Subject: Weight bench for gyms and home users

Hello,

We sell strength equipment to small gyms and keen home users. We need an adjustable weight bench: a padded back and seat that both tilt, a place to hook the legs for sit-ups, and a way for one person to wheel it aside. We expect to sell 2,000 a year as a middle-priced product.

It must carry 400 kg of user and weights with the user lying back, and a 130 kg user on the seat alone. That user must be able to sit down 150 mm off the centre line, anywhere along the seat, without tipping the bench. In sit-ups the legs pull with up to 500 N.

The back should go from flat to at least 70 degrees in five or more settings, and the seat from flat to at least 15 degrees in four or more. Any back setting must work with any seat setting. Changes are made by one person without tools, and no release should need more than 40 N.

The back pad should be at least 850 mm long and 250 to 320 mm wide at the shoulders. With both pads flat, their tops should be 400 to 500 mm above the floor.

The bench is parked in a bay 1.75 m by 0.75 m. Please keep it under 45 kg, with no more than 200 N to lift at the hand when it is wheeled. It must stand firmly on its feet in use and not roll. Expect sweat, chalk dust and rubber floors. Nobody will oil it.

Our manufacturer is a general metalwork firm that cuts, forms, machines, casts, joins and finishes metal. It has the usual outside suppliers for plastics, rubber, woodwork, upholstery, springs and catalogue hardware.

Regards,
Purchasing

---

## What 400 kg does to a tilting back

400 kg is 3,920 N; I size the frame for 4,400 N. For the seat alone, 130 kg is 1,275 N, and I use 1,500 N.

The hard case is a flat back. With the load at the shoulders, 560 mm behind the hinge, the moment is 3,920 × 0.56 = 2,200 Nm. Whatever locks the back has to hold that.

## The main choices

| Choice | Taken | Alternative | Why it loses |
|---|---|---|---|
| Back lock | Prop dropping into a toothed ladder | Pin in a sector plate, 100 mm from the hinge | 22 kN on a 12 mm pin gives 367 MPa of bearing pressure in 5 mm plate, over the yield of S355; the user must also hold the pad while pulling the pin |
| Seat lock | Telescopic strut with a pull pin | Second prop and ladder | A prop only pushes; lifting the bench at the front would fold the seat up |
| Frame | One central tube | Two side tubes | About 1 m more tube at 3.9 kg/m uses up the 45 kg |
| Front leg | Bent forward | Upright | 1,500 N on the seat's nose gives 232 Nm about the foot's front edge, against 175 Nm from the bench's weight |

## Back: a triangle that locks under load

Spine, back rails and prop form a triangle. The prop hangs from the rails 317 mm behind the hinge and is 380 mm long. With the back flat it stands at 42 degrees, so its lever about the hinge is 213 mm and it carries 2,200 / 0.213 = 10.3 kN.

Its 27 mm crossbar lies in both ladder plates, and load drives it into the notch. Lifting the pad drags the bar up the sloping back of the next tooth, and its own weight drops it in. Six notches at 97 mm pitch give about 0, 19, 32, 45, 59 and 77 degrees.

The top tooth is only 22 mm high. The bar passes it with the back at about 81 degrees. The pads touch when back and seat angles add up to 100.7, so as drawn this works even with the seat fully raised.

## Seat: held both ways

Two curved carrier plates hang the seat on the same hinge. The strut acts 283 mm from the hinge. A sitter on the nose puts 1,500 × 450 / 283 = 2.4 kN into it, which is 21 MPa of shear in the 11.95 mm plunger.

Five holes at 26 mm pitch give about 0, 5, 10, 15 and 19 degrees. The spring has a rate of about 0.86 N/mm and is compressed by 19 mm, then 31 mm, so the pull is 16 to 27 N. A nylon sleeve guides the tubes without oil, and a screw in a slot keeps them from parting.

The roller arm hangs on the carrier. A second bolt in short slots limits its swing to 14 degrees. Leg pull and lifting both draw that bolt against the slots' upper ends, so neither relies on friction.

## One tube down the middle

With 4,400 N over the hinge, the rear feet take 1,527 N. At the spine's front end that gives 1,527 × 688 / 6,120 mm³ = 172 MPa in the 80 x 40 x 2.5 flat oval, so it is S355. A 10 mm bulkhead joins beam and spine, and two cheeks carry the hinge above them.

## Standing still, then rolling away

The rear feet reach 670 mm across. The front foot decides sideways tipping, so it is 380 mm wide, like the seat. With the user on the seat's corner it carries about 1,600 N some 110 mm outside the leg, or 176 Nm. On the 375 mm³ of its 5 mm plate that would be 469 MPa, over the yield. A rib 40 mm high, welded across it against the leg's back, makes that about 2,300 mm³ and 77 MPa. A load on the foot's front edge also twists it, for about 90 MPa of shear. The base sits under the back pad to save length.

The wheels hang 2.5 mm clear of the floor, behind the soles, and touch at about 5 degrees of tilt.

## Pivots without oil

The strut's two pivots and the roller arm's each run on two 6001 ball bearings and an M12 bolt. A spacer between the inner rings takes the bolt's clamp, so the balls don't. One bearing size means one kind of seat, in 34 mm tube. The price is a low static rating, about 2.4 kN.

The hinge and the prop carry up to 5.2 kN a side, which could dent those races. They turn on dry PTFE-lined bushes, 15 mm long, round a hard 20 mm sleeve that takes the bolt's clamp. The bolt is overhung by 23.5 mm at the prop and 28.5 mm at the hinge. At the prop, 5.2 kN × 23.5 / 170 mm³ would be about 720 MPa in an M12 bolt, against a yield of 640. Both are M16, whose 402 mm³ makes it 304 MPa, at the cost of larger holes in rails and seat ears. Sideways the dry bushes hold nothing: collars stop the prop after 1 mm and, by way of the seat's ears, the back after 2 mm.

## Pieces and processes

At 2,000 a year I choose cut and bent stock over castings, and keep tools small.

| Pieces | Material | Process | What it asks of the shape |
|---|---|---|---|
| Ladders, cheeks, carrier and seat plates, front foot and its rib | S355, 4 and 5 mm | Laser | Rounded corners, few thicknesses |
| Arm plates, rear feet, wheel lugs | S235, 3 and 4 mm | Laser | The same |
| Fork; saddle and clamp plate | S235 | Laser, then press brake; press | Open curves |
| Leg, spine; handle | S355; S235 | Tube bender | Large radii, straight ends |
| Beam, rails, struts, base tube | S355 | Saw, drill, mill | Stock sections |
| Pivot tubes; collared bushes, pin barrel | S235; free-cutting steel | Lathe | Weldable steel where welded |
| Plunger | C45 | Turned, hardened, ground | 2 mm lead at the tip |
| Hinge and prop sleeves | C45 | Turned, hardened, ground | Plain cylinders |
| Sleeve, roller caps; knob | PA6; bakelite | Moulding | Draft, even walls |
| Bumper; pad foam and rollers | Rubber; PU foam | Moulding | Rounded edges |
| Pad boards | Plywood | Router | Rebate for the cover's hem |
| Covers | Vinyl-coated cloth | Cut, stretched, stapled | 25 mm of wrap |

Weldments are MIG-welded and powder-coated. The prop, inner strut and hard sleeves are chromed, because they slide. Bearings, dry bushes, wheels, plugs, grip, T-nuts and fasteners are bought.

## Order of assembly

1. Weld and coat the frame; press in bearings and dry bushes, with their spacer and sleeve; fit front sole and bumper.
2. Bolt on the ladders, then the rear base with its wheels.
3. Build the strut with sleeve, stop screw and pull pin, and bolt it to the leg.
4. Bolt the seat carrier to the strut's top, set in prop and rails, and put in the hinge and prop bolts.
5. Fit the roller arm and rollers.
6. Upholster the pads and bolt them on from below.

## Against the brief

- **400 kg lying back: met as a static load; fatigue of the welds is to be worked out.** The spine's 172 MPa and the rails' 3,920 × 243 / 2 / 3,260 mm³ = 146 MPa at the prop are under the yield of 355. Each dry bush at the prop takes 3.9 kN with the load mid-pad and 5.2 kN at the shoulders; each one at the hinge takes 3.0 and 4.1 kN. All exceed the 2.4 kN of a ball bearing, but 5.2 kN on 20 x 15 mm is 17 MPa, and the bushes stand over 100.
- **130 kg on the seat: met on the centre line; off it not shown, and to be tested.** On the nose it puts 1,275 × 450 / 283 = 2.0 kN into the strut, nearly all of it on one low bearing, against 2.4 kN. With the user 150 mm off centre I estimate up to 2.9 kN on one dry bush at the hinge, too much for a ball bearing but only 10 MPa here. The low bearing's share there is still to be worked out; 0.4 kN more uses up its rating.
- **Tipping at 150 mm off centre: met at rest; sitting down hard is to be tested.** With the back upright even the seat's very corner takes about 415 × 424 / 52 = 3,380 N, against 1,275 N, both levers measured from the foot's cut corner. On a front foot 220 mm wide about 800 N there would tip it.
- **Leg pull of 500 N: met**, about 31 MPa in the arm plates.
- **Back settings: met**, six to 77 degrees. **Seat settings: met**, five to 19 degrees. **Any combination: met as drawn, narrowly**: with the seat fully raised, the bar's way over the top tooth takes about 100.4 degrees of the 100.7 at which the pads touch. Pads 2 mm too thick would touch, so whether the foam gives enough is to be tested.
- **Release force: met at the seat's pin**, 27 N at most, with the seat's weight lifted off the pin. For the back it isn't shown: raising it means lifting the pad, and lowering it also means lifting the bar clear by hand. Both forces are to be worked out, and force and ease tested.
- **Back pad: met**, 950 mm long and about 270 mm wide at the shoulders. **Pad tops: met**, 446 and 449 mm.
- **Bay: met**, 670 mm wide and 1,673 mm long, or about 1,690 mm with the seat raised.
- **Mass: not settled**, about 42 kg against 45 as an estimate; a first bench must go on the scales.
- **Lift of 200 N: missed with the back upright; flat, too close to call until it is weighed.** Flat, it is 415 N × 709 / 1,527 = 193 N, which leaves little for scatter in the mass; upright, I estimate 218 N. Wheel it with the back flat. The handle is long for this: with the grip 120 mm nearer the wheels the flat lift would be about 207 N. The bay leaves another 60 mm; upright, even all of that gives 218 × 1,527 / 1,587 = 210 N, so I ask the buyer: may it be wheeled only with the back flat?
- **Firm on its feet: met**, wheels 2.5 mm clear.
- **Sweat, dust and no oil: to be tested.** Plain 6001 and 608 bearings are open, so sealed ones are ordered; tube plugs are the only other seals, the dry bushes have none, and the seat's ears turn steel on steel; they need a dry lining, which the model lacks.
- **Middle price: not costed**; quotes for 2,000 a year are needed before release.

Other weak spots:
- The handle reaches about 300 mm ahead of the seat's nose, between the user's feet. Whether it is in the way is to be tested.
- The pull pin holds one edge of the strut, so one low bearing takes most of the load. With all 400 kg on a raised seat I estimate 3.7 kN there, over its 2.4, so that pivot needs dry bushes like the hinge's, which aren't in the model yet.
- The front seat bolts sit over the strut's pivot tube, with about 60 mm for a spanner.

I hold up the release of the model that follows for the buyer's answer and the open points above.

design.py (build123d, millimetres) builds the pieces and their assembly, and ends with product, the parts list, where each made piece names the folder of its shop programs. Its other words: bodies: what moves as one, the first standing still; joins: how the copies of a body hold; joints: a tree, each at 0 in the pose drawn; stops: copies that meet at the end of a range; loops: pins that close a linkage; followers: pushed along until they touch; springs: their two ends; order: each copy with the way it comes from, and how far; show: about six seconds of the product at work; prop: only held or worked on; seat: steadied by a rider; carries: the load of its use; yearly: how many are made in a year; spec: the ratings, loads, sizes and flows of such a product. Part 1 of 2:

FILE: design.py
"""Adjustable weight bench: the back is set on a ladder, the seat on a pinned strut."""
from math import acos, asin, atan2, cos, degrees, radians, sin, sqrt, tan

from build123d import *

# Places are in the side view: x to the rear, y up, z across the bench.

# Stock: flat ovals are (width, depth, wall), round tubes (diameter, wall)
FRAME_OVAL, LIGHT_OVAL = [(80, 40, wall) for wall in (2.5, 2)]
INNER_OVAL, PROP_OVAL = (70, 30, 2), (50, 25, 2)
PLATE, THIN, SHEET = 5, 4, 3
HALF = FRAME_OVAL[0] / 2
NOSE = FRAME_OVAL[1] / 2
SLIP = 0.3  # play of a tube or tab in a cut hole
M8_HOLE, M10_HOLE, M12_HOLE, M12_CLOSE, VENT = 9, 11, 13, 12.4, 5
ROOM = 0.4  # a side between carrier plates, fork legs and lugs, for paint and scatter; their bolts draw it shut
SOLE, FRONT_INSET, REAR_INSET, SOLE_HEEL = 5, 2, 7, 55  # rubber soles; the rear ones end 27 ahead of the axles
FLOOR = SOLE + PLATE

BEARING, WHEEL_BEARING = (12, 17.1, 28, 8), (8, 12.5, 22, 7)
DRY_BUSH, HARD_SLEEVE = (20, 20.05, 23, 15), (20, 1.9)  # the hinge and the prop carry too much for balls
PIVOT_D, PIVOT_BORE, PIVOT_L, LOW_PIVOT_L, SEAT_FIT, SHIM = 34, 22, 118, 80, 0.015, 1
END_FLOAT = 0.25  # behind each outer ring, so that the spacer alone takes the bolt's clamp
SPACER, SPACER_LAND = (21, 4), (17, 1)  # centred by the tube's bore; only its lands touch the bearings
WHEEL_SPACER, WHEEL_SPACER_FLANGE, CRUSH_TUBE = (12, 1.8), (19.5, 6), (17, 2)
BUSH_HOLE, BUSH_D, BUSH_BORE, BUSH_COLLAR = 20, 19.9, 16.2, (26, 2.5)

# Frame
HINGE_Z, SLOPE, SPINE_AT, SPINE_R = 354, 23.5, (41.5, -58), 120
LEG_X, LEG_STRAIGHT, LEG_R, LEG_RAKE = -275, 137, 150, 35
BEAM_Y, BULKHEAD, BULKHEAD_T = -91, (-68, 25), 10
CHEEK = [(-18, -5, 0), (2, -118, 5), (40, -118, 5), (70, -45, 10), (18, -5, 0)]
FRONT_FOOT, FRONT_FOOT_X, FOOT_CORNER = (90, 380), -388, (30, 10)
FOOT_RIB = 165, 12, 45, 40  # half its length and its height there, half its crown and its height there
BUMPER, BUMPER_SINK = (40, 15), 4

# Rear base
BASE_X, BASE_L, BASE_BOLTS = 730, 580, 120
SADDLE_L, SADDLE_TOP, SADDLE_LIP, CLAMP_WRAP = 155, 35, 10, 160
SHELL_R = NOSE + 0.5  # inside saddle and clamp plate, with room for paint and the tube's scatter
REAR_FOOT, REAR_FOOT_Z = (150, 124), 273
WHEEL_AT, WHEEL_Z, WHEEL_D, WHEEL_W, TREAD_R, LUG_W = (82, 5.5), 215, 64, 24, 10, 30
HUB_D, HUB_BORE = 30, 20

# Ladder and prop
LADDER_AT, LADDER_BOLTS, LADDER_END = 55, (0, 248, 496), 25
NOTCHES, NOTCH_PITCH, NOTCH_FLOOR, NOTCH_RUN = 6, 97, 28, 19  # the back stands at 0 to 77 degrees
TOOTH_BACK, TOOTH_R, HORN = 40, 12, ((-7, 93), (41, 40), (5, -25))
TOP_TOOTH, TOP_TOOTH_R = 22, 8  # low, so that the bar passes it with the seat fully raised
PROP_X, PROP_L, BAR_D, BAR_L, COPE_LAND = 317, 380, 27, 112, 1
PROP_DRAINS = 35, PROP_L - 30  # for the plating baths

# Backrest
RAIL, RAIL_R, RAIL_X, RAIL_Z, RAIL_HOLES = (50, 25, 2), 4, (-25, 800), 80, (120, 720)
PLUG_CAP = 3
PLUG_SKIRT, PLUG_WALL, PLUG_FIT, PLUG_BARBS, BARB_L = 14, 2.2, 0.35, (4, 9), 3

# Seat carrier
CARRIER_Z = PIVOT_L / 2 + SHIM + ROOM
SEAT_PLATE, SEAT_PLATE_X, SEAT_Y, SEAT_HOLES = (150, 150, 8), -260, 22, (120, 94)
NECK, TAB = 100, (60, 3)
CARRIER_FRONT = [(-290, -12, 6), (-399, -14, 150), (-457, -133, 30), (-411, -164, 30), (-310, -62, 55)]
CARRIER_REAR = [(-139, -233, 220), (74, -97, 80), (14, 22, 21), (-24, 22, 21), (-8, -74, 28), (-210, -74, 78)]

# Seat strut and pull pin
STRUT_TOP, STRUT_FOOT_Z = (-322, -62), 38
FORK_W, FORK_H, FORK_R, OUTER_L, INNER_L = 50, 60, 5, 180, 205  # the inner tube's end, from its pivot's axis
SEAT_STEPS, SEAT_PITCH, INDEX_HOLE, PIN_AT = 5, 26, 12.5, 192  # the seat stands at 0 to 19 degrees
SLEEVE_L, SLEEVE_FLANGE, SLEEVE_PLAY, STOP_AT, STOP_SLOT, STOP_OVERRUN = 32, 3, 0.25, 224, 11, 2
BOSS_HOLE, BOSS_Z, BOSS_L, GUIDE, BOSS_THREAD = 25, 36, 48, (12, 10), (18, 1.5, 24)
PIN_D, PIN_Z, PIN_NOSE, PIN_COLLAR, PIN_STEM, PIN_SCREWED, PIN_TRAVEL = 11.95, 26, 21, (15, 4), 8, 12, 12
PIN_FILLET, PIN_LEAD = 0.8, 2
BARREL_HEAD = 24, 8
BARREL_IN, BARREL_BORE, BARREL_FLOOR, SPANNER_HOLE = 21, 12.5, 4, 3
SPRING_WIRE, SPRING_D, SPRING_COILS, SPRING_FREE = 1, 11.5, 10, 56
KNOB_D, KNOB_L, KNOB_DISC, KNOB_NECK, INSERT = 50, 24, 5, 22, (12, 18, 15)

# Roller arm
ARM_AT, ARM_DROP, ARM_SWING, ARM_L, ARM_W, ARM_Z = (-372, -62), 45, 14, 227, 55, 47
ARM_STOP, STOP_TUBE = 70, (20, 3.5)
WAVE, WAVE_GAP = 0.5, 0.7  # the wave washer drawn flat, and the gap that it presses in
CROSS_AT, CROSS_TUBE, CROSS_L = 115, (45, 2.5), 102  # its wall carries the handle
HANDLE, HANDLE_R, HANDLE_OUT, HANDLE_IN, HANDLE_END, HANDLE_HOLE = (25, 2), 50, 175, 15, 367, 25.2
GRIP_D, GRIP_L, GRIP_END, GRIP_COLLAR, GRIP_FLANGE, GRIP_GROOVES = 30, 120, 3, (32, 14), (37, 6), (46, 57, 68)
GRIP_BORE = HANDLE[0] - 1  # stretched on to the handle
ROD, ROD_L = (25, 2), 452
ROD_END = ROD[0] - 2 * ROD[1] - SLIP, 16
ROLLER_D, ROLLER_L, ROLLER_R, CORE = 100, 173, 8, (30, 2)
CAP_D, CAP_H, CAP_WALL = 82, 6, 3

# Pads: board, foam and cover
PAD_H, PAD_R, CORNER_R = 69, 12, 28
BOARD, COVER, WRAP, SEAT_BOARD_X, T_NUT = 18, 1, 25, -440, (10, 11, 22, 1.5)
STAPLE, STAPLE_PITCH, STAPLE_INSET, BACKING_INSET = (13, 10, 0.7), 20, 12, 4  # the backing laps over hem and staples
BACK_SIDE, BACK_TIP = ((-47, 134), (255, 145), (870, 101)), 903
SEAT_SIDE, SEAT_ROLL_X, SEAT_ROLL_R = ((-374, 190), (-112, 133)), -421, 52

# Standard fasteners: (across flats, bolt head, nut's hexagon, nut's height, washer's bore, outside, thickness)
ISO = {8: (13, 5.3, 6.8, 9.2, 8.4, 16, 1.6), 10: (16, 6.4), 12: (18, 7.5, 10.8, 14.4, 13, 24, 2.5),
       16: (24, 10, 14.8, 19.6, 17, 30, 3)}
SINK_D = 2.24  # ISO 10642 head, times the thread
WELD_NUT, NUT_PILOT, PILOT_HOLE = (17, 8), (12.4, 1.1), 12.5  # DIN 929 M10
# Bolts with a plain shank: length, length of thread, diameter, pitch
AXLES = {"Hinge bolt": (215, 28, 16, 2), "Carrier bolt": (150, 20, 12, 1.75), "Fork bolt": (115, 20, 12, 1.75)}
CURVED_WASHER = 2
UP, DOWN = (Align.CENTER, Align.CENTER, Align.MIN), (Align.CENTER, Align.CENTER, Align.MAX)

# Worked out
BASE_Y = SOLE + THIN + NOSE - HINGE_Z
SPINE_TURN = SPINE_R * tan(radians(SLOPE / 2))
SPINE_RUN = (SPINE_AT[1] - BASE_Y) / sin(radians(SLOPE))
SPINE_TAIL = BASE_X - HALF + SHELL_R - SPINE_AT[0] - SPINE_RUN * cos(radians(SLOPE)) - SPINE_TURN
BEAM_L = SPINE_AT[0] - BULKHEAD_T / cos(radians(SLOPE)) + (BEAM_Y - SPINE_AT[1]) * tan(radians(SLOPE)) - LEG_X
LEG_TOP = HINGE_Z + SEAT_Y - THIN - BUMPER[1] - PLATE
KNEE_Z = LEG_TOP - LEG_STRAIGHT - LEG_R * tan(radians(LEG_RAKE / 2))
LEG_SHIN = (KNEE_Z - FLOOR) / cos(radians(LEG_RAKE)) - LEG_R * tan(radians(LEG_RAKE / 2))
STRUT_X = LEG_X - (KNEE_Z - STRUT_FOOT_Z) * tan(radians(LEG_RAKE)) - (NOSE + PIVOT_D / 2) / cos(radians(LEG_RAKE))
STRUT_FOOT = Vector(STRUT_X, STRUT_FOOT_Z - HINGE_Z)
STRUT = Vector(STRUT_TOP) - STRUT_FOOT
STRUT_TRAVEL = (SEAT_STEPS - 1) * SEAT_PITCH
INDEX_HOLES = [STRUT.length - PIN_AT + i * SEAT_PITCH for i in range(SEAT_STEPS)]
PROP_TOP = (Vector(PROP_X, 0) - Vector(SPINE_AT)).rotate(Axis.Z, SLOPE) - Vector(LADDER_AT, 0)
PROP_FALL = PROP_TOP.Y - NOTCH_FLOOR - BAR_D / 2
PROP_RUN = sqrt(PROP_L**2 - PROP_FALL**2)
NOTCH_X = [PROP_TOP.X + PROP_RUN - i * NOTCH_PITCH for i in reversed(range(NOTCHES))]
FORK_Z = LOW_PIVOT_L / 2 + SHIM + ROOM + PLATE
PROP_TUBE_L = 2 * (RAIL_Z - BUSH_COLLAR[1] - SHIM) - RAIL[1]
STOP_ENDS = STRUT.length - STOP_AT - STOP_OVERRUN, STRUT.length - STOP_AT + STRUT_TRAVEL + STOP_OVERRUN - (STOP_SLOT - 10) / 2
HANDLE_RUNS = HANDLE_IN + HANDLE_OUT - HANDLE_R, HANDLE_END - CROSS_AT - HANDLE_R
SPRING_Z = PIN_Z + PIN_NOSE + PIN_COLLAR[1]
KNOB_Z = BOSS_Z + BOSS_L + BARREL_HEAD[1]
PIN_L = KNOB_Z + PIN_SCREWED - PIN_Z
SPRING_L = KNOB_Z - BARREL_FLOOR - SPRING_Z
BACK_NUTS = [(x, y) for x in RAIL_HOLES for y in (-RAIL_Z, RAIL_Z)]
SEAT_NUTS = [(SEAT_PLATE_X + i * SEAT_HOLES[0] / 2, j * SEAT_HOLES[1] / 2) for i in (-1, 1) for j in (-1, 1)]


# Shapes that several pieces share
def rounded(corners):
    """An outline through corners (x, y, radius)."""
    with BuildSketch() as s:
        Polygon(*[c[:2] for c in corners], align=None)
        for x, y, r in corners:
            if r:
                fillet(s.vertices().sort_by_distance((x, y, 0))[0], r)
    return s.sketch


def plate(outline, thickness, holes=()):
    """A flat piece about z = 0, with holes (x, y, diameter)."""
    with BuildPart() as p:
        with BuildSketch():
            add(outline)
            for x, y, d in holes:
                with Locations((x, y)):
                    Circle(d / 2, mode=Mode.SUBTRACT)
        extrude(amount=thickness / 2, both=True)
    return p.part


def turned(corners):
    """A round piece about z, from corners (diameter, z) or (diameter, z, radius)."""
    section = rounded([(d / 2, z, sum(r)) for d, z, *r in corners])
    with BuildPart() as p:
        with BuildSketch(Plane.XZ):
            add(section)
        revolve()
    return p.part


def ring(d, bore, start, end):
    return turned([(bore, start), (d, start), (d, end), (bore, end)])


def sleeve(tube, length):
    return ring(tube[0], tube[0] - 2 * tube[1], -length / 2, length / 2)


def oval(width, depth, wall):
    with BuildSketch() as s:
        SlotOverall(width, depth, rotation=90)
        SlotOverall(width - 2 * wall, depth - 2 * wall, rotation=90, mode=Mode.SUBTRACT)
    return s.sketch


def straight(section, start, end):
    """A tube along x."""
    with BuildPart() as p:
        with BuildSketch(Plane.YZ.offset(start)):
            add(section)
        extrude(amount=end - start)
    return p.part


def bent(section, first, radius, angle, last):
    """A tube that sets out along x and bends toward y."""
    with BuildPart() as p:
        with BuildLine():
            run = Line((0, 0), (first, 0))
            arc = JernArc(run @ 1, run % 1, radius, angle)
            PolarLine(arc @ 1, last, angle)
        with BuildSketch(Plane.YZ):
            add(section)
        sweep()
    return p.part


def cope_start(d, depth):
    """How far from the axis of a round d a coped tube ends."""
    return sqrt(d**2 - (depth - 2 * COPE_LAND) ** 2) / 2


# Frame
def make_leg():
    with BuildPart() as p:
        add(bent(oval(*FRAME_OVAL), LEG_STRAIGHT, LEG_R, -LEG_RAKE, LEG_SHIN + NOSE))
        split(bisect_by=Plane.YZ.offset(LEG_TOP - FLOOR), keep=Keep.BOTTOM)
    return p.part


def make_leg_cap():
    return plate(SlotOverall(*FRAME_OVAL[:2], rotation=90), PLATE, [(0, 0, PILOT_HOLE)])


def foot_outline():
    with BuildSketch() as s:
        Rectangle(*FRONT_FOOT)
        chamfer(s.vertices(), FOOT_CORNER[0])
        fillet(s.vertices(), FOOT_CORNER[1])
    return s.sketch


def make_front_foot():
    return plate(foot_outline(), PLATE)


def make_front_sole():
    return plate(offset(foot_outline(), -FRONT_INSET), SOLE)


def make_foot_rib():  # it leans against the leg's back, its lower edge on the foot
    half, end, crown, high = FOOT_RIB
    low = PLATE / 2 * tan(radians(LEG_RAKE))
    return plate(rounded([(-half, low, 0), (half, low, 0), (half, end, 3), (crown, high, 20), (-crown, high, 20), (-half, end, 3)]), PLATE)


def make_bumper():
    width, height = BUMPER
    with BuildPart() as p:
        Box(width, width, height, align=UP)
        fillet(p.edges().filter_by(Axis.Z), 4)
        fillet(p.edges().group_by(Axis.Z)[-1], 2)
        with Locations((0, 0, height)):
            Hole(10 * SINK_D / 2, BUMPER_SINK)
        with Locations((0, 0, height - BUMPER_SINK)):
            CounterSinkHole(M10_HOLE / 2, 10 * SINK_D / 2, counter_sink_angle=90)
    return p.part


BEAM_START = cope_start(2 * NOSE, 2 * NOSE)


def make_beam():
    with BuildPart() as p:
        add(straight(oval(*FRAME_OVAL), BEAM_START, BEAM_L + NOSE))
        with BuildSketch(Plane.XZ):  # coped round the leg
            SlotOverall(2 * HALF + SLIP, 2 * NOSE + SLIP, rotation=90)
        extrude(amount=NOSE, both=True, mode=Mode.SUBTRACT)
        split(bisect_by=Plane((BEAM_L, 0, 0), z_dir=Vector(1, 0).rotate(Axis.Z, -SLOPE)), keep=Keep.BOTTOM)
    return p.part


def make_bulkhead():
    low, high = BULKHEAD
    return plate(Pos(0, (low + high) / 2) * Rectangle(2 * HALF, high - low), BULKHEAD_T, [(0, low + NOSE + PLATE, BULKHEAD_T)])  # the hole vents the beam below the spine


def make_cheek():
    return plate(rounded(CHEEK), PLATE, [(0, 0, PIVOT_D)])


def spine_end():
    """The centre of the saddle's curve."""
    return Vector(SPINE_RUN, 0) + Vector(SPINE_TURN + SPINE_TAIL, 0).rotate(Axis.Z, SLOPE)


SPINE_RUNS = SPINE_RUN - SPINE_TURN, SPINE_TAIL - cope_start(2 * (SHELL_R + SHEET), 2 * NOSE)


def make_spine():
    with BuildPart() as p:
        add(bent(oval(*FRAME_OVAL), SPINE_RUNS[0], SPINE_R, SLOPE, SPINE_RUNS[1]))
        with Locations(spine_end()):
            Hole(SHELL_R + SHEET)
        with Locations(*[(LADDER_AT + x, 0) for x in LADDER_BOLTS]):
            Hole((CRUSH_TUBE[0] + SLIP) / 2)
        with Locations(Plane.XZ.offset(NOSE)), Locations((SPINE_RUNS[0] - HALF, 0)):
            Hole(VENT / 2, NOSE)  # lets hot air out in welding and stoving
    return p.part


def make_crush_tube():  # takes a ladder bolt's clamp through the spine
    return sleeve(CRUSH_TUBE, 2 * HALF)


def shell(outline):
    """Sheet that lies round the base tube's edge, within outline, with both bolt holes."""
    with BuildPart() as p:
        with BuildSketch():
            with Locations((HALF - NOSE, 0)):
                SlotCenterToCenter(2 * (HALF - NOSE), 2 * (SHELL_R + SHEET))
                SlotCenterToCenter(2 * (HALF - NOSE), 2 * SHELL_R, mode=Mode.SUBTRACT)
            Polygon(*outline, align=None, mode=Mode.INTERSECT)
        extrude(amount=SADDLE_L / 2, both=True)
        with Locations(Plane.YZ), GridLocations(0, BASE_BOLTS, 1, 2):
            Hole(M12_HOLE / 2)
    return p.part


def make_saddle():
    return shell([(SADDLE_TOP, 0), (SADDLE_TOP, HALF), (-HALF, HALF), (-HALF, -HALF), (SADDLE_LIP, -HALF), (SADDLE_LIP, 0)])


def make_clamp_plate():
    edge = Vector(-HALF, 0).rotate(Axis.Z, -CLAMP_WRAP / 2)
    return shell([(0, 0), (edge.X, edge.Y), (-HALF, HALF), (-HALF, -HALF), (edge.X, -edge.Y)])


def make_ladder():
    lean, back = tan(radians(SLOPE)), 1 / tan(radians(TOOTH_BACK))  # the teeth's faces stand plumb
    root = BAR_D / 2 / tan(radians(45 - SLOPE / 2))
    rise = (NOTCH_PITCH - NOTCH_RUN - root) / (back - lean)
    teeth = [corner for x in NOTCH_X for corner in (
        (x + root, NOTCH_FLOOR, BAR_D / 2),
        (x + root - rise * lean, NOTCH_FLOOR + rise, TOOTH_R),
        (x + NOTCH_PITCH - NOTCH_RUN, NOTCH_FLOOR, TOOTH_R))][:-2]
    face, crest = NOTCH_X[0] + BAR_D / 2, NOTCH_FLOOR + TOP_TOOTH  # the top tooth's face is square to the ladder
    teeth[:2] = (face, NOTCH_FLOOR, BAR_D / 2), (face, crest, TOP_TOOTH_R), (NOTCH_X[1] - NOTCH_RUN - TOP_TOOTH * back, crest, TOOTH_R)
    tip = (NOTCH_X[-1] + root - (HORN[0][1] - NOTCH_FLOOR) * lean, HORN[0][1], TOOTH_R)
    belly, heel = [(NOTCH_X[-1] + x, y) for x, y in HORN[1:]]
    corners = [(*heel, TOOTH_R), (-LADDER_END, -LADDER_END, 3), (-LADDER_END, NOTCH_FLOOR, 3), *teeth, tip]
    with BuildSketch() as s:
        with BuildLine():
            Polyline(*[c[:2] for c in corners])
            ThreePointArc(tip[:2], belly, heel)
        make_face()
        for x, y, r in corners:
            fillet(s.vertices().sort_by_distance((x, y, 0))[0], r)
    return plate(s.sketch, PLATE, [(x, 0, M12_HOLE) for x in LADDER_BOLTS])


# Pivots
def housing(d, bore, length, bearing):
    """A tube with a bearing seat in each end."""
    seat, end = bearing[2] - SEAT_FIT, length / 2
    floor = end - bearing[3] - END_FLOAT
    return turned([(d, -end), (d, end), (seat, end), (seat, floor), (bore, floor), (bore, -floor), (seat, -floor), (seat, -end)])


def make_hinge_tube():
    return housing(PIVOT_D, PIVOT_BORE, PIVOT_L, DRY_BUSH)


def make_pivot_tube():
    return housing(PIVOT_D, PIVOT_BORE, PIVOT_L, BEARING)


def make_low_pivot_tube():
    return housing(PIVOT_D, PIVOT_BORE, LOW_PIVOT_L, BEARING)


def make_prop_tube():
    return housing(PIVOT_D, PIVOT_BORE, PROP_TUBE_L, DRY_BUSH)


def spacer(tube_length):
    (d, wall), (land, proud), end = SPACER, SPACER_LAND, tube_length / 2 - BEARING[3]
    half = [(d, end - proud), (land, end - proud), (land, end), (d - 2 * wall, end)]
    return turned(half + [(x, -z) for x, z in reversed(half)])


def make_spacer():
    return spacer(PIVOT_L)


def make_low_spacer():
    return spacer(LOW_PIVOT_L)


def make_hinge_sleeve():
    return sleeve(HARD_SLEEVE, PIVOT_L)


def make_prop_sleeve():
    return sleeve(HARD_SLEEVE, PROP_TUBE_L)


def make_dry_bush():
    return ring(DRY_BUSH[2], DRY_BUSH[1], 0, DRY_BUSH[3])


def bush(tube_length):
    """It passes through a rail and bears on the hard sleeve in that tube."""
    d, thick = BUSH_COLLAR
    inner = tube_length / 2 - RAIL_Z + RAIL[1] / 2
    return turned([(BUSH_BORE, inner), (BUSH_D, inner), (BUSH_D, -thick), (d, -thick), (d, 0), (BUSH_D, 0),
                   (BUSH_D, RAIL[1]), (BUSH_BORE, RAIL[1])])


def make_rail_bush():
    return bush(PIVOT_L)


def make_prop_bush():
    return bush(PROP_TUBE_L)

# Rear base
def make_base_tube():
    with BuildPart() as p:
        add(straight(oval(*LIGHT_OVAL), -BASE_L / 2, BASE_L / 2))
        with GridLocations(BASE_BOLTS, 0, 2, 1):
            Hole((CRUSH_TUBE[0] + SLIP) / 2)
    return p.part


def make_base_crush_tube():  # takes a base bolt's clamp; its ends and welds are flush with the base tube's edges
    with BuildPart() as p:
        add(make_crush_tube(), rotation=(0, 90, 0))
        with BuildSketch():
            SlotOverall(*LIGHT_OVAL[:2])
        extrude(amount=NOSE, both=True, mode=Mode.INTERSECT)
    return p.part


def make_rear_foot():
    return plate(Ellipse(REAR_FOOT[0] / 2, REAR_FOOT[1] / 2), THIN)


def make_rear_sole():
    with BuildSketch() as s:
        Ellipse(*[size / 2 - REAR_INSET for size in REAR_FOOT])
        split(bisect_by=Plane.YZ.offset(SOLE_HEEL), keep=Keep.BOTTOM)
    return plate(s.sketch, SOLE)


def make_wheel_lug():
    root = Vector(HALF - NOSE, 0)
    with BuildSketch() as s:
        SlotCenterPoint((root + Vector(WHEEL_AT)) / 2, WHEEL_AT, LUG_W)
        SlotOverall(*FRAME_OVAL[:2], mode=Mode.SUBTRACT)
    return plate(s.sketch, SHEET, [(*WHEEL_AT, 8.4)])


def make_wheel_hub():
    return housing(HUB_D, HUB_BORE, WHEEL_W, WHEEL_BEARING)


def make_tyre():
    end = WHEEL_W / 2
    return turned([(HUB_D, -end), (WHEEL_D, -end, TREAD_R), (WHEEL_D, end, TREAD_R), (HUB_D, end)])


def make_wheel_spacer():
    d, width = WHEEL_SPACER_FLANGE
    return sleeve(WHEEL_SPACER, WHEEL_W - 2 * WHEEL_BEARING[3]) + ring(d, WHEEL_SPACER[0], -width / 2, width / 2)

def plug(outline, wall):
    """A cap on z = 0 with a hollow skirt, whose barbs are squeezed into a tube of that outline and wall."""
    with BuildPart() as p:
        extrude(outline, PLUG_CAP)
        extrude(offset(outline, -wall - SLIP / 2), -PLUG_SKIRT, taper=0.6)
        for z in PLUG_BARBS:
            extrude(Pos(Z=-z) * offset(outline, PLUG_FIT - wall), -BARB_L, taper=15)
        extrude(offset(outline, -wall - PLUG_WALL, kind=Kind.INTERSECTION), -PLUG_SKIRT, taper=-1, mode=Mode.SUBTRACT)
        fillet(p.edges().group_by(Axis.Z)[-1], 1)
        fillet(p.faces().filter_by(Plane.XY).group_by(Axis.Z)[-2].sort_by(SortBy.AREA)[-1].edges(), 0.8)
    return p.part


def make_oval_plug():
    return plug(SlotOverall(*LIGHT_OVAL[:2]), LIGHT_OVAL[2])


def make_rail_plug():
    return plug(RectangleRounded(*RAIL[:2], RAIL_R), RAIL[2])


def make_round_plug():
    return plug(Circle(CROSS_TUBE[0] / 2), CROSS_TUBE[1])


# Backrest and prop
def make_rail():
    height, width, wall = RAIL
    section = RectangleRounded(height, width, RAIL_R) - RectangleRounded(height - 2 * wall, width - 2 * wall, RAIL_R - wall)
    with BuildPart() as p:
        add(straight(section, *RAIL_X))
        with Locations((0, 0), (PROP_X, 0)):
            Hole(BUSH_HOLE / 2)
        with Locations(Plane.XZ), Locations(*[(x, 0) for x in RAIL_HOLES]):
            Hole(M8_HOLE / 2)
    return p.part


PROP_ENDS = cope_start(PIVOT_D, PROP_OVAL[1]), PROP_L - cope_start(BAR_D, PROP_OVAL[1])


def make_prop_stem():
    with BuildPart() as p:
        add(straight(oval(*PROP_OVAL), *PROP_ENDS))
        Hole(PIVOT_D / 2)
        with Locations((PROP_L, 0)):
            Hole(BAR_D / 2)
        with Locations(Plane.XZ.offset(PROP_OVAL[1] / 2)), Locations(*[(x, 0) for x in PROP_DRAINS]):
            Hole(VENT / 2, 2 * PROP_OVAL[2])
    return p.part


def make_prop_bar():
    with BuildPart() as p:
        Cylinder(BAR_D / 2, BAR_L)
    return p.part


# Seat carrier, strut and pull pin
def make_carrier_plate():
    top = SEAT_Y - THIN
    neck = [(SEAT_PLATE_X + NECK / 2, top, 0), (SEAT_PLATE_X - NECK / 2, top, 0)]
    with BuildSketch() as s:
        add(rounded(neck + CARRIER_FRONT + CARRIER_REAR))
        with Locations((SEAT_PLATE_X, top)):
            Rectangle(*TAB, align=(Align.CENTER, Align.MIN))
        SlotArc(CenterArc(ARM_AT, ARM_STOP, 180 + ARM_DROP, ARM_SWING), M12_CLOSE, mode=Mode.SUBTRACT)
    return plate(s.sketch, THIN, [(0, 0, BUSH_HOLE), (*STRUT_TOP, M12_CLOSE), (*ARM_AT, M12_CLOSE)])


def make_seat_plate():
    with BuildSketch() as s:
        with Locations((SEAT_PLATE_X, 0)):
            RectangleRounded(*SEAT_PLATE)
            with GridLocations(0, 2 * CARRIER_Z + THIN, 1, 2):
                Rectangle(TAB[0] + SLIP, THIN + SLIP, mode=Mode.SUBTRACT)
    return plate(s.sketch, THIN, [(*at, M8_HOLE) for at in SEAT_NUTS])


def make_fork():
    inside, web, end = FORK_Z - PLATE, FORK_H - PLATE, -FORK_W / 2
    section = rounded([(end, -FORK_Z, 0), (FORK_H, -FORK_Z, FORK_R + PLATE), (FORK_H, FORK_Z, FORK_R + PLATE), (end, FORK_Z, 0),
                       (end, inside, 0), (web, inside, FORK_R), (web, -inside, FORK_R), (end, -inside, 0)])
    with BuildPart() as p:
        with BuildSketch(Plane.XZ):
            add(section)
        extrude(amount=FORK_W / 2, both=True)
        with BuildSketch():
            SlotCenterPoint((FORK_H, 0), (0, 0), FORK_W)
        extrude(amount=FORK_Z, both=True, mode=Mode.INTERSECT)
        Hole(M12_CLOSE / 2)
    return p.part


def make_outer_strut():
    with BuildPart() as p:
        add(straight(oval(*LIGHT_OVAL), FORK_H, FORK_H + OUTER_L))
        with Locations((PIN_AT, 0, HALF)):
            Hole(BOSS_HOLE / 2, NOSE)
        with Locations(Plane.XZ.offset(NOSE)), Locations((STOP_AT, 0)):
            Hole(PILOT_HOLE / 2, NOSE)
    return p.part


def make_inner_strut():
    width, depth, wall = INNER_OVAL
    with BuildPart() as p:
        add(straight(oval(*INNER_OVAL), cope_start(PIVOT_D, depth), INNER_L))
        Hole(PIVOT_D / 2)
        with Locations(*[(x, 0, width / 2) for x in INDEX_HOLES]):
            Hole(INDEX_HOLE / 2, depth / 2)
        with BuildSketch(Plane.XZ):
            SlotCenterPoint((sum(STOP_ENDS) / 2, 0), (STOP_ENDS[1], 0), STOP_SLOT)
        extrude(amount=-depth, mode=Mode.SUBTRACT)
    return p.part


def sleeve_moulding():
    width, depth, wall = LIGHT_OVAL
    with BuildPart() as p:
        with BuildSketch():
            SlotOverall(width, depth)
        extrude(amount=SLEEVE_FLANGE)
        with BuildSketch():
            SlotOverall(width - 2 * wall - SLIP, depth - 2 * wall - SLIP)
        extrude(amount=-SLEEVE_L, taper=0.5)
        with BuildSketch() as bore:
            SlotOverall(INNER_OVAL[0] + 2 * SLEEVE_PLAY, INNER_OVAL[1] + 2 * SLEEVE_PLAY)
        extrude(amount=SLEEVE_FLANGE, mode=Mode.SUBTRACT)
        extrude(bore.sketch, -SLEEVE_L, taper=-0.5, mode=Mode.SUBTRACT)
    return p.part


def make_guide_sleeve():
    with BuildPart() as p:
        add(sleeve_moulding())
        with Locations(Plane.XZ.offset(NOSE)), Locations((0, STOP_AT - FORK_H - OUTER_L)):
            Hole(STOP_SLOT / 2, NOSE)
    return p.part


def make_pin_boss():
    (guide, guide_l), (thread, pitch, deep), d = GUIDE, BOSS_THREAD, BOSS_HOLE - SLIP
    return turned([(guide, 0), (d, 0), (d, BOSS_L), (thread, BOSS_L), (thread, BOSS_L - deep), (thread - pitch, BOSS_L - deep),
                   (thread - pitch, guide_l), (guide, guide_l)])


def make_pin_barrel():
    (d, head), (thread, pitch, _), hole = BARREL_HEAD, BOSS_THREAD, PIN_STEM + 0.5
    floor, neck = head - BARREL_FLOOR, thread - 1.4 * pitch
    with BuildPart() as p:
        add(turned([(BARREL_BORE, -BARREL_IN), (thread - 2, -BARREL_IN), (thread, 1 - BARREL_IN), (thread, -2 * pitch), (neck, -2 * pitch), (neck, 0),
                    (d, 0), (d, head), (hole, head), (hole, floor), (BARREL_BORE, floor)]))
        with Locations(Plane.ZY.offset(d / 2)), Locations((head / 2, 0)):
            Hole(SPANNER_HOLE / 2, SPANNER_HOLE)  # for a DIN 1810 B pin spanner
    return p.part


def make_plunger():
    (collar, thick), stem = PIN_COLLAR, PIN_STEM
    back, end = PIN_NOSE + thick, PIN_L
    return turned([(0, 0), (PIN_D - 2 * PIN_LEAD, 0), (PIN_D, PIN_LEAD), (PIN_D, PIN_NOSE, PIN_FILLET), (collar, PIN_NOSE), (collar, back), (stem, back, PIN_FILLET),
                   (stem, end - 1), (stem - 2, end), (0, end)])


def make_spring():  # the room that its coils take
    return ring(SPRING_D, SPRING_D - 2 * SPRING_WIRE, 0, SPRING_L)


def make_knob():
    under, (d, length, _) = KNOB_L - KNOB_DISC, INSERT
    return turned([(d, 0), (KNOB_NECK - 1, 0), (KNOB_NECK, under, 3), (KNOB_D, under, 2), (KNOB_D, KNOB_L, 2), (0, KNOB_L), (0, length), (d, length)])


def make_knob_insert():  # without its knurl
    d, length, thread = INSERT
    return turned([(PIN_STEM, 0), (d, 0), (d, length), (0, length), (0, thread), (PIN_STEM, thread)])


# Roller arm
def make_arm_plate():
    holes = (0, PIVOT_D), (ARM_STOP, STOP_TUBE[0]), (CROSS_AT, CROSS_TUBE[0]), (ARM_L, ROD[0])
    return plate(SlotCenterPoint((ARM_L / 2, 0), (0, 0), ARM_W), THIN, [(x, 0, d + SLIP) for x, d in holes])


def make_stop_tube():  # it runs clear of the carrier plates
    return sleeve(STOP_TUBE, PIVOT_L)


def make_cross_tube():
    with BuildPart() as p:
        add(sleeve(CROSS_TUBE, CROSS_L))
        with Locations(Plane.XZ.offset(CROSS_TUBE[0] / 2)):
            Hole(HANDLE_HOLE / 2, CROSS_TUBE[0] / 2)
    return p.part


def make_handle():
    d, wall = HANDLE
    return bent(Circle(d / 2) - Circle(d / 2 - wall), HANDLE_RUNS[0], HANDLE_R, 90, HANDLE_RUNS[1])


def make_grip():
    (collar, collar_l), (flange, flange_l), bore, mouth = GRIP_COLLAR, GRIP_FLANGE, GRIP_BORE, GRIP_L - GRIP_END
    grooves = [c for z in GRIP_GROOVES for c in ((GRIP_D, z - 1.5), (GRIP_D - 1.5, z - 1), (GRIP_D - 1.5, z + 1), (GRIP_D, z + 1.5))]
    return turned([(0, -GRIP_END), (flange, -GRIP_END, 1.5), (flange, flange_l - GRIP_END, 1.5), (GRIP_D, flange_l, 3), *grooves,
                   (GRIP_D, mouth - collar_l), (collar, mouth - collar_l), (collar, mouth), (bore, mouth), (bore, 0), (0, 0)])


def make_roller_rod():
    return sleeve(ROD, ROD_L)


def make_rod_end():
    return ring(ROD_END[0], 8, -ROD_END[1], 0)  # M8


def make_roller():
    end = ROLLER_L / 2
    return turned([(CORE[0], -end), (ROLLER_D, -end, ROLLER_R), (ROLLER_D, end, ROLLER_R), (CORE[0], end)])


def make_roller_core():
    return sleeve(CORE, ROLLER_L)


def make_roller_cap():
    head, web = 8 * SINK_D, CAP_H - CAP_WALL
    return turned([(M8_HOLE, 0), (head, 0), (head + 2, web), (CORE[0] - 5, web), (CORE[0] - 4, 0), (CORE[0], 0), (CORE[0] + 1, web),
                   (CAP_D - 2 * CAP_WALL, web, 2), (CAP_D - 2 * CAP_WALL, 0), (CAP_D, 0), (CAP_D, CAP_H, 5), (head, CAP_H),
                   (M8_HOLE, CAP_H - (head - M8_HOLE) / 2)])


# Pads lie in plan, their undersides on z = 0
def back_outline(inset):
    with BuildSketch() as s:
        with BuildLine():
            near, far = [[(x, side * y) for x, y in BACK_SIDE] for side in (-1, 1)]
            ThreePointArc(*near)
            ThreePointArc(near[-1], (BACK_TIP, 0), far[-1])
            ThreePointArc(*far)
            Line(far[0], near[0])
        make_face()
        if inset:
            offset(amount=-inset, kind=Kind.INTERSECTION)
        fillet(s.vertices(), CORNER_R - inset)
    return s.sketch


def back_body(inset):
    with BuildPart() as p:
        with BuildSketch(Plane.XY.offset(inset)):
            add(back_outline(inset))
        extrude(amount=PAD_H - 2 * inset)
        fillet(p.edges().group_by(Axis.Z)[-1], PAD_R - inset)
    return p.part


def seat_outline(inset, front):
    (waist, wide), (rear, narrow) = SEAT_SIDE
    taper, radius = atan2(wide - narrow, rear - waist), CORNER_R - inset
    flank = lambda x: narrow + (rear - x) * tan(taper) - inset / cos(taper)
    side = [(front, wide - inset, 0), (waist - inset * tan(taper / 2), wide - inset, radius)] if front < waist else [(front, flank(front), radius)]
    side += [(rear - inset, flank(rear - inset), radius)]
    return rounded(side + [(x, -y, r) for x, y, r in reversed(side)])


def seat_roll(inset):
    d, end = 2 * (SEAT_ROLL_R - inset), SEAT_SIDE[0][1] - inset
    return Pos(SEAT_ROLL_X, 0, PAD_H - SEAT_ROLL_R) * Rot(X=90) * turned([(0, -end), (d, -end, PAD_R - inset), (d, end, PAD_R - inset), (0, end)])


def seat_body(inset):
    with BuildPart() as p:
        add(seat_roll(inset))
        with Locations((SEAT_ROLL_X, 0, inset)):
            Box(2 * SEAT_ROLL_R, 3 * SEAT_SIDE[0][1], 2 * SEAT_ROLL_R, align=(Align.MIN, Align.CENTER, Align.MIN), mode=Mode.SUBTRACT)
        with BuildSketch(Plane.XY.offset(inset)):
            add(seat_outline(inset, SEAT_ROLL_X))
        slab = extrude(amount=PAD_H - 2 * inset, mode=Mode.PRIVATE)
        add(slab.fillet(PAD_R - inset, slab.edges().group_by(Axis.Z)[-1].sort_by(Axis.X)[1:]))
    return p.part


def board(outline, land, nuts):  # the hem lies in a rebate round the land, so the pad bolts down flat
    with BuildPart() as p:
        with BuildSketch(Plane.XY.offset(COVER)):
            add(outline)
        extrude(amount=BOARD - COVER)
        with BuildSketch():
            add(land)
        extrude(amount=COVER)
        with Locations(*nuts):
            Hole(T_NUT[0] / 2)
    return p.part


def foam(body, outline):
    with BuildPart() as p:
        add(body(COVER))
        with BuildSketch(Plane.XY.offset(COVER)):
            add(outline)
        extrude(amount=BOARD - COVER, mode=Mode.SUBTRACT)
    return p.part


def cover(body, opening):  # stretch vinyl, without the pleats of its hem
    with BuildPart() as p:
        add(body(0))
        add(body(COVER), mode=Mode.SUBTRACT)
        with BuildSketch():
            add(opening)
        extrude(amount=COVER, mode=Mode.SUBTRACT)
    return p.part


def seat_opening(inset):
    return seat_outline(inset, SEAT_SIDE[0][0] + inset)


def make_back_board():
    return board(back_outline(COVER), back_outline(WRAP + 1), BACK_NUTS)


def make_back_foam():
    return foam(back_body, back_outline(COVER))


def make_back_cover():
    return cover(back_body, back_outline(WRAP))


def make_back_backing():
    return plate(back_outline(BACKING_INSET), COVER, [(*at, T_NUT[0]) for at in BACK_NUTS])


def make_seat_board():
    return board(seat_outline(COVER, SEAT_BOARD_X), seat_opening(WRAP + 1), SEAT_NUTS)


def make_seat_foam():
    return foam(seat_body, seat_outline(COVER, SEAT_BOARD_X))


def make_seat_cover():
    return split(cover(seat_body, seat_opening(WRAP)), Plane.XY, Keep.TOP)


def make_nose_cover():  # a panel of its own under the seat's nose
    return split(cover(seat_body, seat_opening(WRAP)), Plane.XY, Keep.BOTTOM)


def make_seat_backing():
    return plate(seat_opening(BACKING_INSET), COVER, [(*at, T_NUT[0]) for at in SEAT_NUTS])


# Bought parts
def hexagon(flats, height):
    with BuildPart() as p:
        with BuildSketch():
            RegularPolygon(flats / 2, 6, major_radius=False)
        extrude(amount=height)
        edge = flats / 16
        add(turned([(0, 0), (flats, 0), (1.2 * flats, edge), (1.2 * flats, height - edge), (flats, height), (0, height)]), mode=Mode.INTERSECT)
    return p.part


def make_bolt(d, length):
    return hexagon(*ISO[d][:2]) + Cylinder(d / 2, length, align=DOWN)


def make_lock_nut(d):
    flats, _, body, height = ISO[d][:4]
    return hexagon(flats, body) + Cylinder(0.45 * flats, height, align=UP) - Cylinder(d / 2, height, align=UP)


def make_weld_nut():
    return hexagon(*WELD_NUT) - Cylinder(10 / 2, WELD_NUT[1], align=UP) + ring(NUT_PILOT[0], 10, -NUT_PILOT[1], 0)


def make_washer(d):
    bore, outside, thick = ISO[d][4:]
    return ring(outside, bore, 0, thick)


def make_curved_washer():
    radius = SHELL_R + SHEET
    bend = Pos(Z=-radius) * Rot(X=90) * ring(2 * (radius + CURVED_WASHER), 2 * radius, -NOSE, NOSE)
    return bend & ring(ISO[12][5], M12_HOLE, -NOSE / 2, NOSE)


def make_sunk_screw(d, length):
    head = d * SINK_D
    with BuildPart() as p:
        add(turned([(0, 0), (head, 0), (d, (d - head) / 2), (d, -length), (0, -length)]))
        with BuildSketch():
            RegularPolygon(0.3 * d, 6, major_radius=False)
        extrude(amount=-0.44 * d, mode=Mode.SUBTRACT)
    return p.part


def make_t_nut():  # without its prongs
    d, length, flange, thick = T_NUT
    return turned([(8, -length), (d, -length), (d, 0), (flange, 0), (flange, thick), (8, thick)])


def make_staple():
    crown, leg, wire = STAPLE
    return Box(crown, wire, leg, align=UP) - Pos(Z=wire) * Box(crown - 2 * wire, wire, leg, align=UP)


def make_inner_ring(bearing):
    return ring(bearing[1], bearing[0], 0, bearing[3])


def make_outer_ring(bearing):
    return ring(bearing[2], bearing[1] + 0.6, 0, bearing[3])


# Places: z of each runs across the bench, toward the near side
def heading(v):
    return Rot(Z=degrees(atan2(v.Y, v.X)))


def pair(place, z):
    """Near and far, the same way round."""
    return [place * Pos(Z=z), place * Pos(Z=-z)]


def facing(places, z):
    """Near and far at each place, both facing outward."""
    return [place * turn * Pos(Z=z) for place in places for turn in (Rot(), Rot(X=180))]


def stapled(pad, outline):
    seam = outline.wire()
    count = int(seam.length / STAPLE_PITCH)
    return [pad * Pos(seam @ (i / count)) * heading(seam % (i / count)) for i in range(count)]


hinge = Pos(Z=HINGE_Z) * Rot(X=90)
foot_rib = (Pos(LEG_X - (KNEE_Z - FLOOR) * tan(radians(LEG_RAKE)) + (NOSE + PLATE / 2) / cos(radians(LEG_RAKE)), 0, FLOOR)
            * Rot(Y=90 + LEG_RAKE) * Rot(Z=90))
spine = hinge * Pos(*SPINE_AT) * Rot(Z=-SLOPE)
ladder = spine * Pos(LADDER_AT, 0)
base = hinge * Pos(BASE_X, BASE_Y)
wheels = pair(base * Pos(*WHEEL_AT), WHEEL_Z)
base_bolts = [place * Rot(Y=-90) * Rot(Z=90) for place in pair(base, BASE_BOLTS / 2)]
prop = hinge * Pos(PROP_X, 0) * Rot(Z=-SLOPE) * heading(Vector(PROP_RUN, -PROP_FALL))
strut = hinge * Pos(STRUT_FOOT) * heading(STRUT)
strut_top = strut * Pos(STRUT.length, 0) * Rot(Z=180)
pin = strut * Pos(PIN_AT, 0)
stop = strut * Pos(STOP_AT, -NOSE) * Rot(X=90)
arm = hinge * Pos(*ARM_AT) * Rot(Z=180 + ARM_DROP)
rod = arm * Pos(ARM_L, 0)
arm_stop = arm * Pos(ARM_STOP, 0)
rails = pair(hinge, RAIL_Z)
seat_plate = Pos(Z=HINGE_Z + SEAT_Y)
back_pad, seat_pad = Pos(Z=HINGE_Z + RAIL[0] / 2 + COVER), seat_plate * Pos(Z=COVER)

back_staples, seat_staples = stapled(back_pad, back_outline(STAPLE_INSET)), stapled(seat_pad, seat_opening(STAPLE_INSET))
pivots = [(hinge, PIVOT_L), (prop, PROP_TUBE_L), (strut_top, PIVOT_L), (arm, PIVOT_L), (strut, LOW_PIVOT_L)]
# M12 bolts across the bench: place, half of the grip
carrier_grip, base_grip, wheel_grip = CARRIER_Z + THIN, HALF + SHEET, WHEEL_W / 2 + SHIM + ROOM + SHEET
through = ([(place, carrier_grip) for place in (strut_top, arm)]
           + [(strut, FORK_Z)] + [(ladder * Pos(x, 0), HALF + PLATE) for x in LADDER_BOLTS])
heads = [place * Pos(Z=z + ISO[12][6]) for place, z in through]
nuts = [place * Rot(X=180) * Pos(Z=z + ISO[12][6]) for place, z in through]
rail_grip = RAIL_Z + RAIL[1] / 2  # half of the grip of the M16 bolts, at hinge and prop
stop_head, stop_wave = facing([arm_stop], carrier_grip + ISO[12][6])
pad_bolts = ([Pos(*at, HINGE_Z - RAIL[0] / 2) * Rot(X=180) for at in BACK_NUTS]
             + [seat_plate * Pos(*at, -THIN) * Rot(X=180) for at in SEAT_NUTS])
dry_bushes = [end for place, length in pivots[:2] for end in facing([place], length / 2 - DRY_BUSH[3])]
bearings = [end for place, length in pivots[2:] for end in facing([place], length / 2 - BEARING[3])]
shims = [end for place, length in pivots[2:] for end in facing([place], length / 2)]
wheel_bearings = facing(wheels, WHEEL_W / 2 - WHEEL_BEARING[3])
rollers = facing([rod], (ARM_Z + THIN + ROD_L / 2) / 2)


def copies(piece, places):
    return [place * piece for place in places]


if __name__ == "__main__":
    assembly = Compound(children=[
        Pos(LEG_X, 0, LEG_TOP) * Rot(X=90) * Rot(Z=-90) * make_leg(),  # Leg-1
        Pos(LEG_X, 0, LEG_TOP + PLATE / 2) * make_leg_cap(),  # Leg cap-1
        Pos(FRONT_FOOT_X, 0, SOLE + PLATE / 2) * make_front_foot(),  # Front foot-1
        Pos(FRONT_FOOT_X, 0, SOLE / 2) * make_front_sole(),  # Front sole-1
        foot_rib * make_foot_rib(),  # Foot rib-1
        Pos(LEG_X, 0, LEG_TOP + PLATE) * make_bumper(),  # Bumper-1

        Pos(LEG_X, 0, LEG_TOP + PLATE + BUMPER[1] - BUMPER_SINK) * make_sunk_screw(10, 25),  # Bumper screw-1
        hinge * Pos(LEG_X, BEAM_Y) * make_beam(),  # Beam-1
        spine * Pos(-BULKHEAD_T / 2, 0) * Rot(Y=90) * make_bulkhead(),  # Bulkhead-1
        *copies(make_cheek(), pair(hinge, HALF + PLATE / 2)),  # Cheek
        spine * make_spine(),  # Spine-1
        *copies(make_crush_tube(), [ladder * Pos(x, 0) for x in LADDER_BOLTS]),  # Crush tube
        base * Pos(SHELL_R - HALF, 0) * make_saddle(),  # Saddle-1
        *copies(make_ladder(), pair(ladder, HALF + PLATE / 2)),  # Ladder
        hinge * make_hinge_tube(),  # Hinge tube-1
        arm * make_pivot_tube(),  # Pivot tube-1
        strut_top * make_pivot_tube(),  # Plated pivot tube-1
        prop * make_prop_tube(),  # Prop tube-1
        strut * make_low_pivot_tube(),  # Low pivot tube-1
        *copies(make_spacer(), [strut_top, arm]),  # Spacer
        hinge * make_hinge_sleeve(),  # Hinge sleeve-1
        prop * make_prop_sleeve(),  # Prop sleeve-1
        *copies(make_dry_bush(), dry_bushes),  # Dry bush
        strut * make_low_spacer(),  # Low spacer-1
        *copies(make_inner_ring(BEARING), bearings),  # Pivot bearing inner
        *copies(make_outer_ring(BEARING), bearings),  # Pivot bearing outer
        *copies(ring(17, 12.2, 0, SHIM), shims),  # Pivot shim
        base * Rot(Y=90) * make_base_tube(),  # Base tube-1
        *copies(make_base_crush_tube(), pair(base, BASE_BOLTS / 2)),  # Base crush tube
        base * Pos(HALF - SHELL_R, 0) * Rot(Z=180) * make_clamp_plate(),  # Clamp plate-1
        *copies(make_oval_plug(), facing([base], BASE_L / 2)),  # Oval plug
        *copies(make_rear_foot(), [Pos(BASE_X, y, SOLE + THIN / 2) for y in (-REAR_FOOT_Z, REAR_FOOT_Z)]),  # Rear foot
        *copies(make_rear_sole(), [Pos(BASE_X, y, SOLE / 2) for y in (-REAR_FOOT_Z, REAR_FOOT_Z)]),  # Rear sole
        *copies(make_wheel_lug(), [lug for place in pair(base, WHEEL_Z) for lug in pair(place, wheel_grip - SHEET / 2)]),  # Wheel lug
        *copies(make_wheel_hub(), wheels),  # Wheel hub
        *copies(make_tyre(), wheels),  # Tyre
        *copies(make_wheel_spacer(), wheels),  # Wheel spacer
        *copies(make_inner_ring(WHEEL_BEARING), wheel_bearings),  # Wheel bearing inner
        *copies(make_outer_ring(WHEEL_BEARING), wheel_bearings),  # Wheel bearing outer
        *copies(ring(12, 8.2, 0, SHIM), facing(wheels, WHEEL_W / 2)),  # Wheel shim
        *copies(make_rail(), rails),  # Rail
        *copies(make_rail_bush(), facing([hinge], RAIL_Z - RAIL[1] / 2)),  # Rail bush
        *copies(make_prop_bush(), facing([prop], RAIL_Z - RAIL[1] / 2)),  # Prop bush
        *copies(make_rail_plug(), facing([r * Pos(sum(RAIL_X) / 2, 0) * Rot(Y=90) * Rot(Z=90) for r in rails], (RAIL_X[1] - RAIL_X[0]) / 2)),  # Rail plug
        prop * make_prop_stem(),  # Prop stem-1
        prop * Pos(PROP_L, 0) * make_prop_bar(),  # Prop bar-1
        *copies(make_carrier_plate(), pair(hinge, CARRIER_Z + THIN / 2)),  # Carrier plate
        seat_plate * Pos(Z=-THIN / 2) * make_seat_plate(),  # Seat plate-1
        strut * make_fork(),  # Fork-1
        strut * make_outer_strut(),  # Outer strut-1
        strut_top * make_inner_strut(),  # Inner strut-1
        strut * Pos(FORK_H + OUTER_L, 0) * Rot(Y=90) * make_guide_sleeve(),  # Guide sleeve-1
        *copies(make_weld_nut(), [stop, Pos(LEG_X, 0, LEG_TOP) * Rot(X=180)]),  # Weld nut
        stop * Pos(Z=WELD_NUT[1]) * make_bolt(10, 20),  # Stop screw-1
        pin * Pos(Z=BOSS_Z) * make_pin_boss(),  # Pin boss-1
        pin * Pos(Z=BOSS_Z + BOSS_L) * make_pin_barrel(),  # Pin barrel-1
        pin * Pos(Z=PIN_Z) * make_plunger(),  # Plunger-1
        pin * Pos(Z=SPRING_Z) * make_spring(),  # Spring-1
        pin * Pos(Z=KNOB_Z) * make_knob(),  # Knob-1
        pin * Pos(Z=KNOB_Z) * make_knob_insert(),  # Knob insert-1
        *copies(make_arm_plate(), pair(arm, ARM_Z + THIN / 2)),  # Arm plate
        arm_stop * make_stop_tube(),  # Stop tube-1
        arm * Pos(CROSS_AT, 0) * make_cross_tube(),  # Cross tube-1
        *copies(make_round_plug(), facing([arm * Pos(CROSS_AT, 0)], CROSS_L / 2)),  # Round plug
        arm * Pos(CROSS_AT, HANDLE_IN) * Rot(Z=-90) * make_handle(),  # Handle-1
        arm * Pos(HANDLE_END, -HANDLE_OUT) * Rot(Y=-90) * make_grip(),  # Grip-1
        rod * make_roller_rod(),  # Roller rod-1
        *copies(make_rod_end(), facing([rod], ROD_L / 2)),  # Rod end
        *copies(make_roller(), rollers),  # Roller
        *copies(make_roller_core(), rollers),  # Roller core
        *copies(make_roller_cap(), facing([rod], ROD_L / 2)),  # Roller cap
        *copies(make_sunk_screw(8, 25), facing([rod], ROD_L / 2 + CAP_H)),  # Cap screw
        back_pad * make_back_board(),  # Back board-1
        back_pad * make_back_foam(),  # Back foam-1
        back_pad * make_back_cover(),  # Back cover-1
        back_pad * Pos(Z=-COVER / 2) * make_back_backing(),  # Back backing-1
        seat_pad * make_seat_board(),  # Seat board-1
        seat_pad * make_seat_foam(),  # Seat foam-1
        seat_pad * make_seat_cover(),  # Seat cover-1
        seat_pad * make_nose_cover(),  # Nose cover-1
        *copies(make_staple(), back_staples + seat_staples),  # Staple
        seat_pad * Pos(Z=-COVER / 2) * make_seat_backing(),  # Seat backing-1
        *copies(make_t_nut(), [pad * Pos(*at, BOARD) for pad, ats in ((back_pad, BACK_NUTS), (seat_pad, SEAT_NUTS)) for at in ats]),  # T-nut
        *copies(make_bolt(16, AXLES["Hinge bolt"][0]), facing([hinge, prop], rail_grip + ISO[16][6])[::2]),  # Hinge bolt
        *copies(make_bolt(12, AXLES["Carrier bolt"][0]), [*heads[:2], stop_head]),  # Carrier bolt
        heads[2] * make_bolt(12, AXLES["Fork bolt"][0]),  # Fork bolt-1
        *copies(make_bolt(12, 110), heads[3:]),  # Ladder bolt
        *copies(make_bolt(12, 110), facing(base_bolts, base_grip + CURVED_WASHER)[::2]),  # Base bolt
        *copies(make_washer(16), facing([hinge, prop], rail_grip)),  # Washer M16
        *copies(make_lock_nut(16), facing([hinge, prop], rail_grip + ISO[16][6])[1::2]),  # Lock nut M16
        *copies(make_washer(12), [w for place, z in through for w in facing([place], z)]),  # Washer M12
        *copies(make_washer(12), facing([arm_stop], carrier_grip)),  # Friction washer
        stop_wave * ring(ISO[12][5], ISO[12][4], 0, WAVE),  # Wave washer-1
        *copies(make_curved_washer(), facing(base_bolts, base_grip)),  # Curved washer
        *copies(make_lock_nut(12), [*nuts, stop_wave * Pos(Z=WAVE_GAP), *facing(base_bolts, base_grip + CURVED_WASHER)[1::2]]),  # Lock nut M12
        *copies(make_bolt(8, 70), [place * Pos(Z=ISO[8][6]) for place in pad_bolts[:4]]),  # Back bolt
        *copies(make_bolt(8, 25), [place * Pos(Z=ISO[8][6]) for place in pad_bolts[4:]]),  # Seat bolt
        *copies(make_bolt(8, 45), facing(wheels, wheel_grip + ISO[8][6])[::2]),  # Wheel bolt
        *copies(make_washer(8), pad_bolts + facing(wheels, wheel_grip)),  # Washer M8
        *copies(make_lock_nut(8), facing(wheels, wheel_grip + ISO[8][6])[1::2]),  # Lock nut M8
    ])


# The product
def n(name, *numbers):
    return [f"{name}-{i}" for i in numbers or [1]]


def each(*names):
    return [f"{name}-1" for name in names]


def two(name, i=1):
    """The near and the far copy of the i-th pair."""
    return n(name, 2 * i - 1, 2 * i)


def way(place, x=0, y=0):
    return (place * Pos(x, y)).position - place.position


def made(material, finish, *names, **more):
    return {name: {"folder": name.lower().replace(" ", "_"), "material": material, "finish": finish, **more} for name in names}


def bought(what, material, finish, *names):
    return {name: {"bought": what, "material": material, "finish": finish} for name in names}


def joined(how, first, *others):
    return [[first, other, how] for other in others]


def joint(name, on, moves, place, ends=None, kind="hinge", axis=(0, -1, 0), **more):
    return {"name": name, "type": kind, "on": on, "moves": moves, "at": place.position, "axis": axis, **({"range": ends} if ends else {}), **more}


def put(names, side=(0, 0, 1), travel=60):
    return {"put": [names] if isinstance(names, str) else names, "from": side, "travel": travel}


def sides(names, travel=60):
    return [put(names[0], NEAR, travel), put(names[1], FAR, travel)]


def group(name, *steps):
    return {"group": name, "steps": steps}


def seated(bearing, i, spacer):
    near, far = zip(two(f"{bearing} inner", i), two(f"{bearing} outer", i))
    return [put(near, NEAR, 20), put(spacer, FAR, 120), put(far, FAR, 20)]


def bolted(bolt, i, travel, d=12):
    return [*sides(two(f"Washer M{d}", i), 10), put(bolt, NEAR, travel), put(n(f"Lock nut M{d}", i), FAR, 25)]
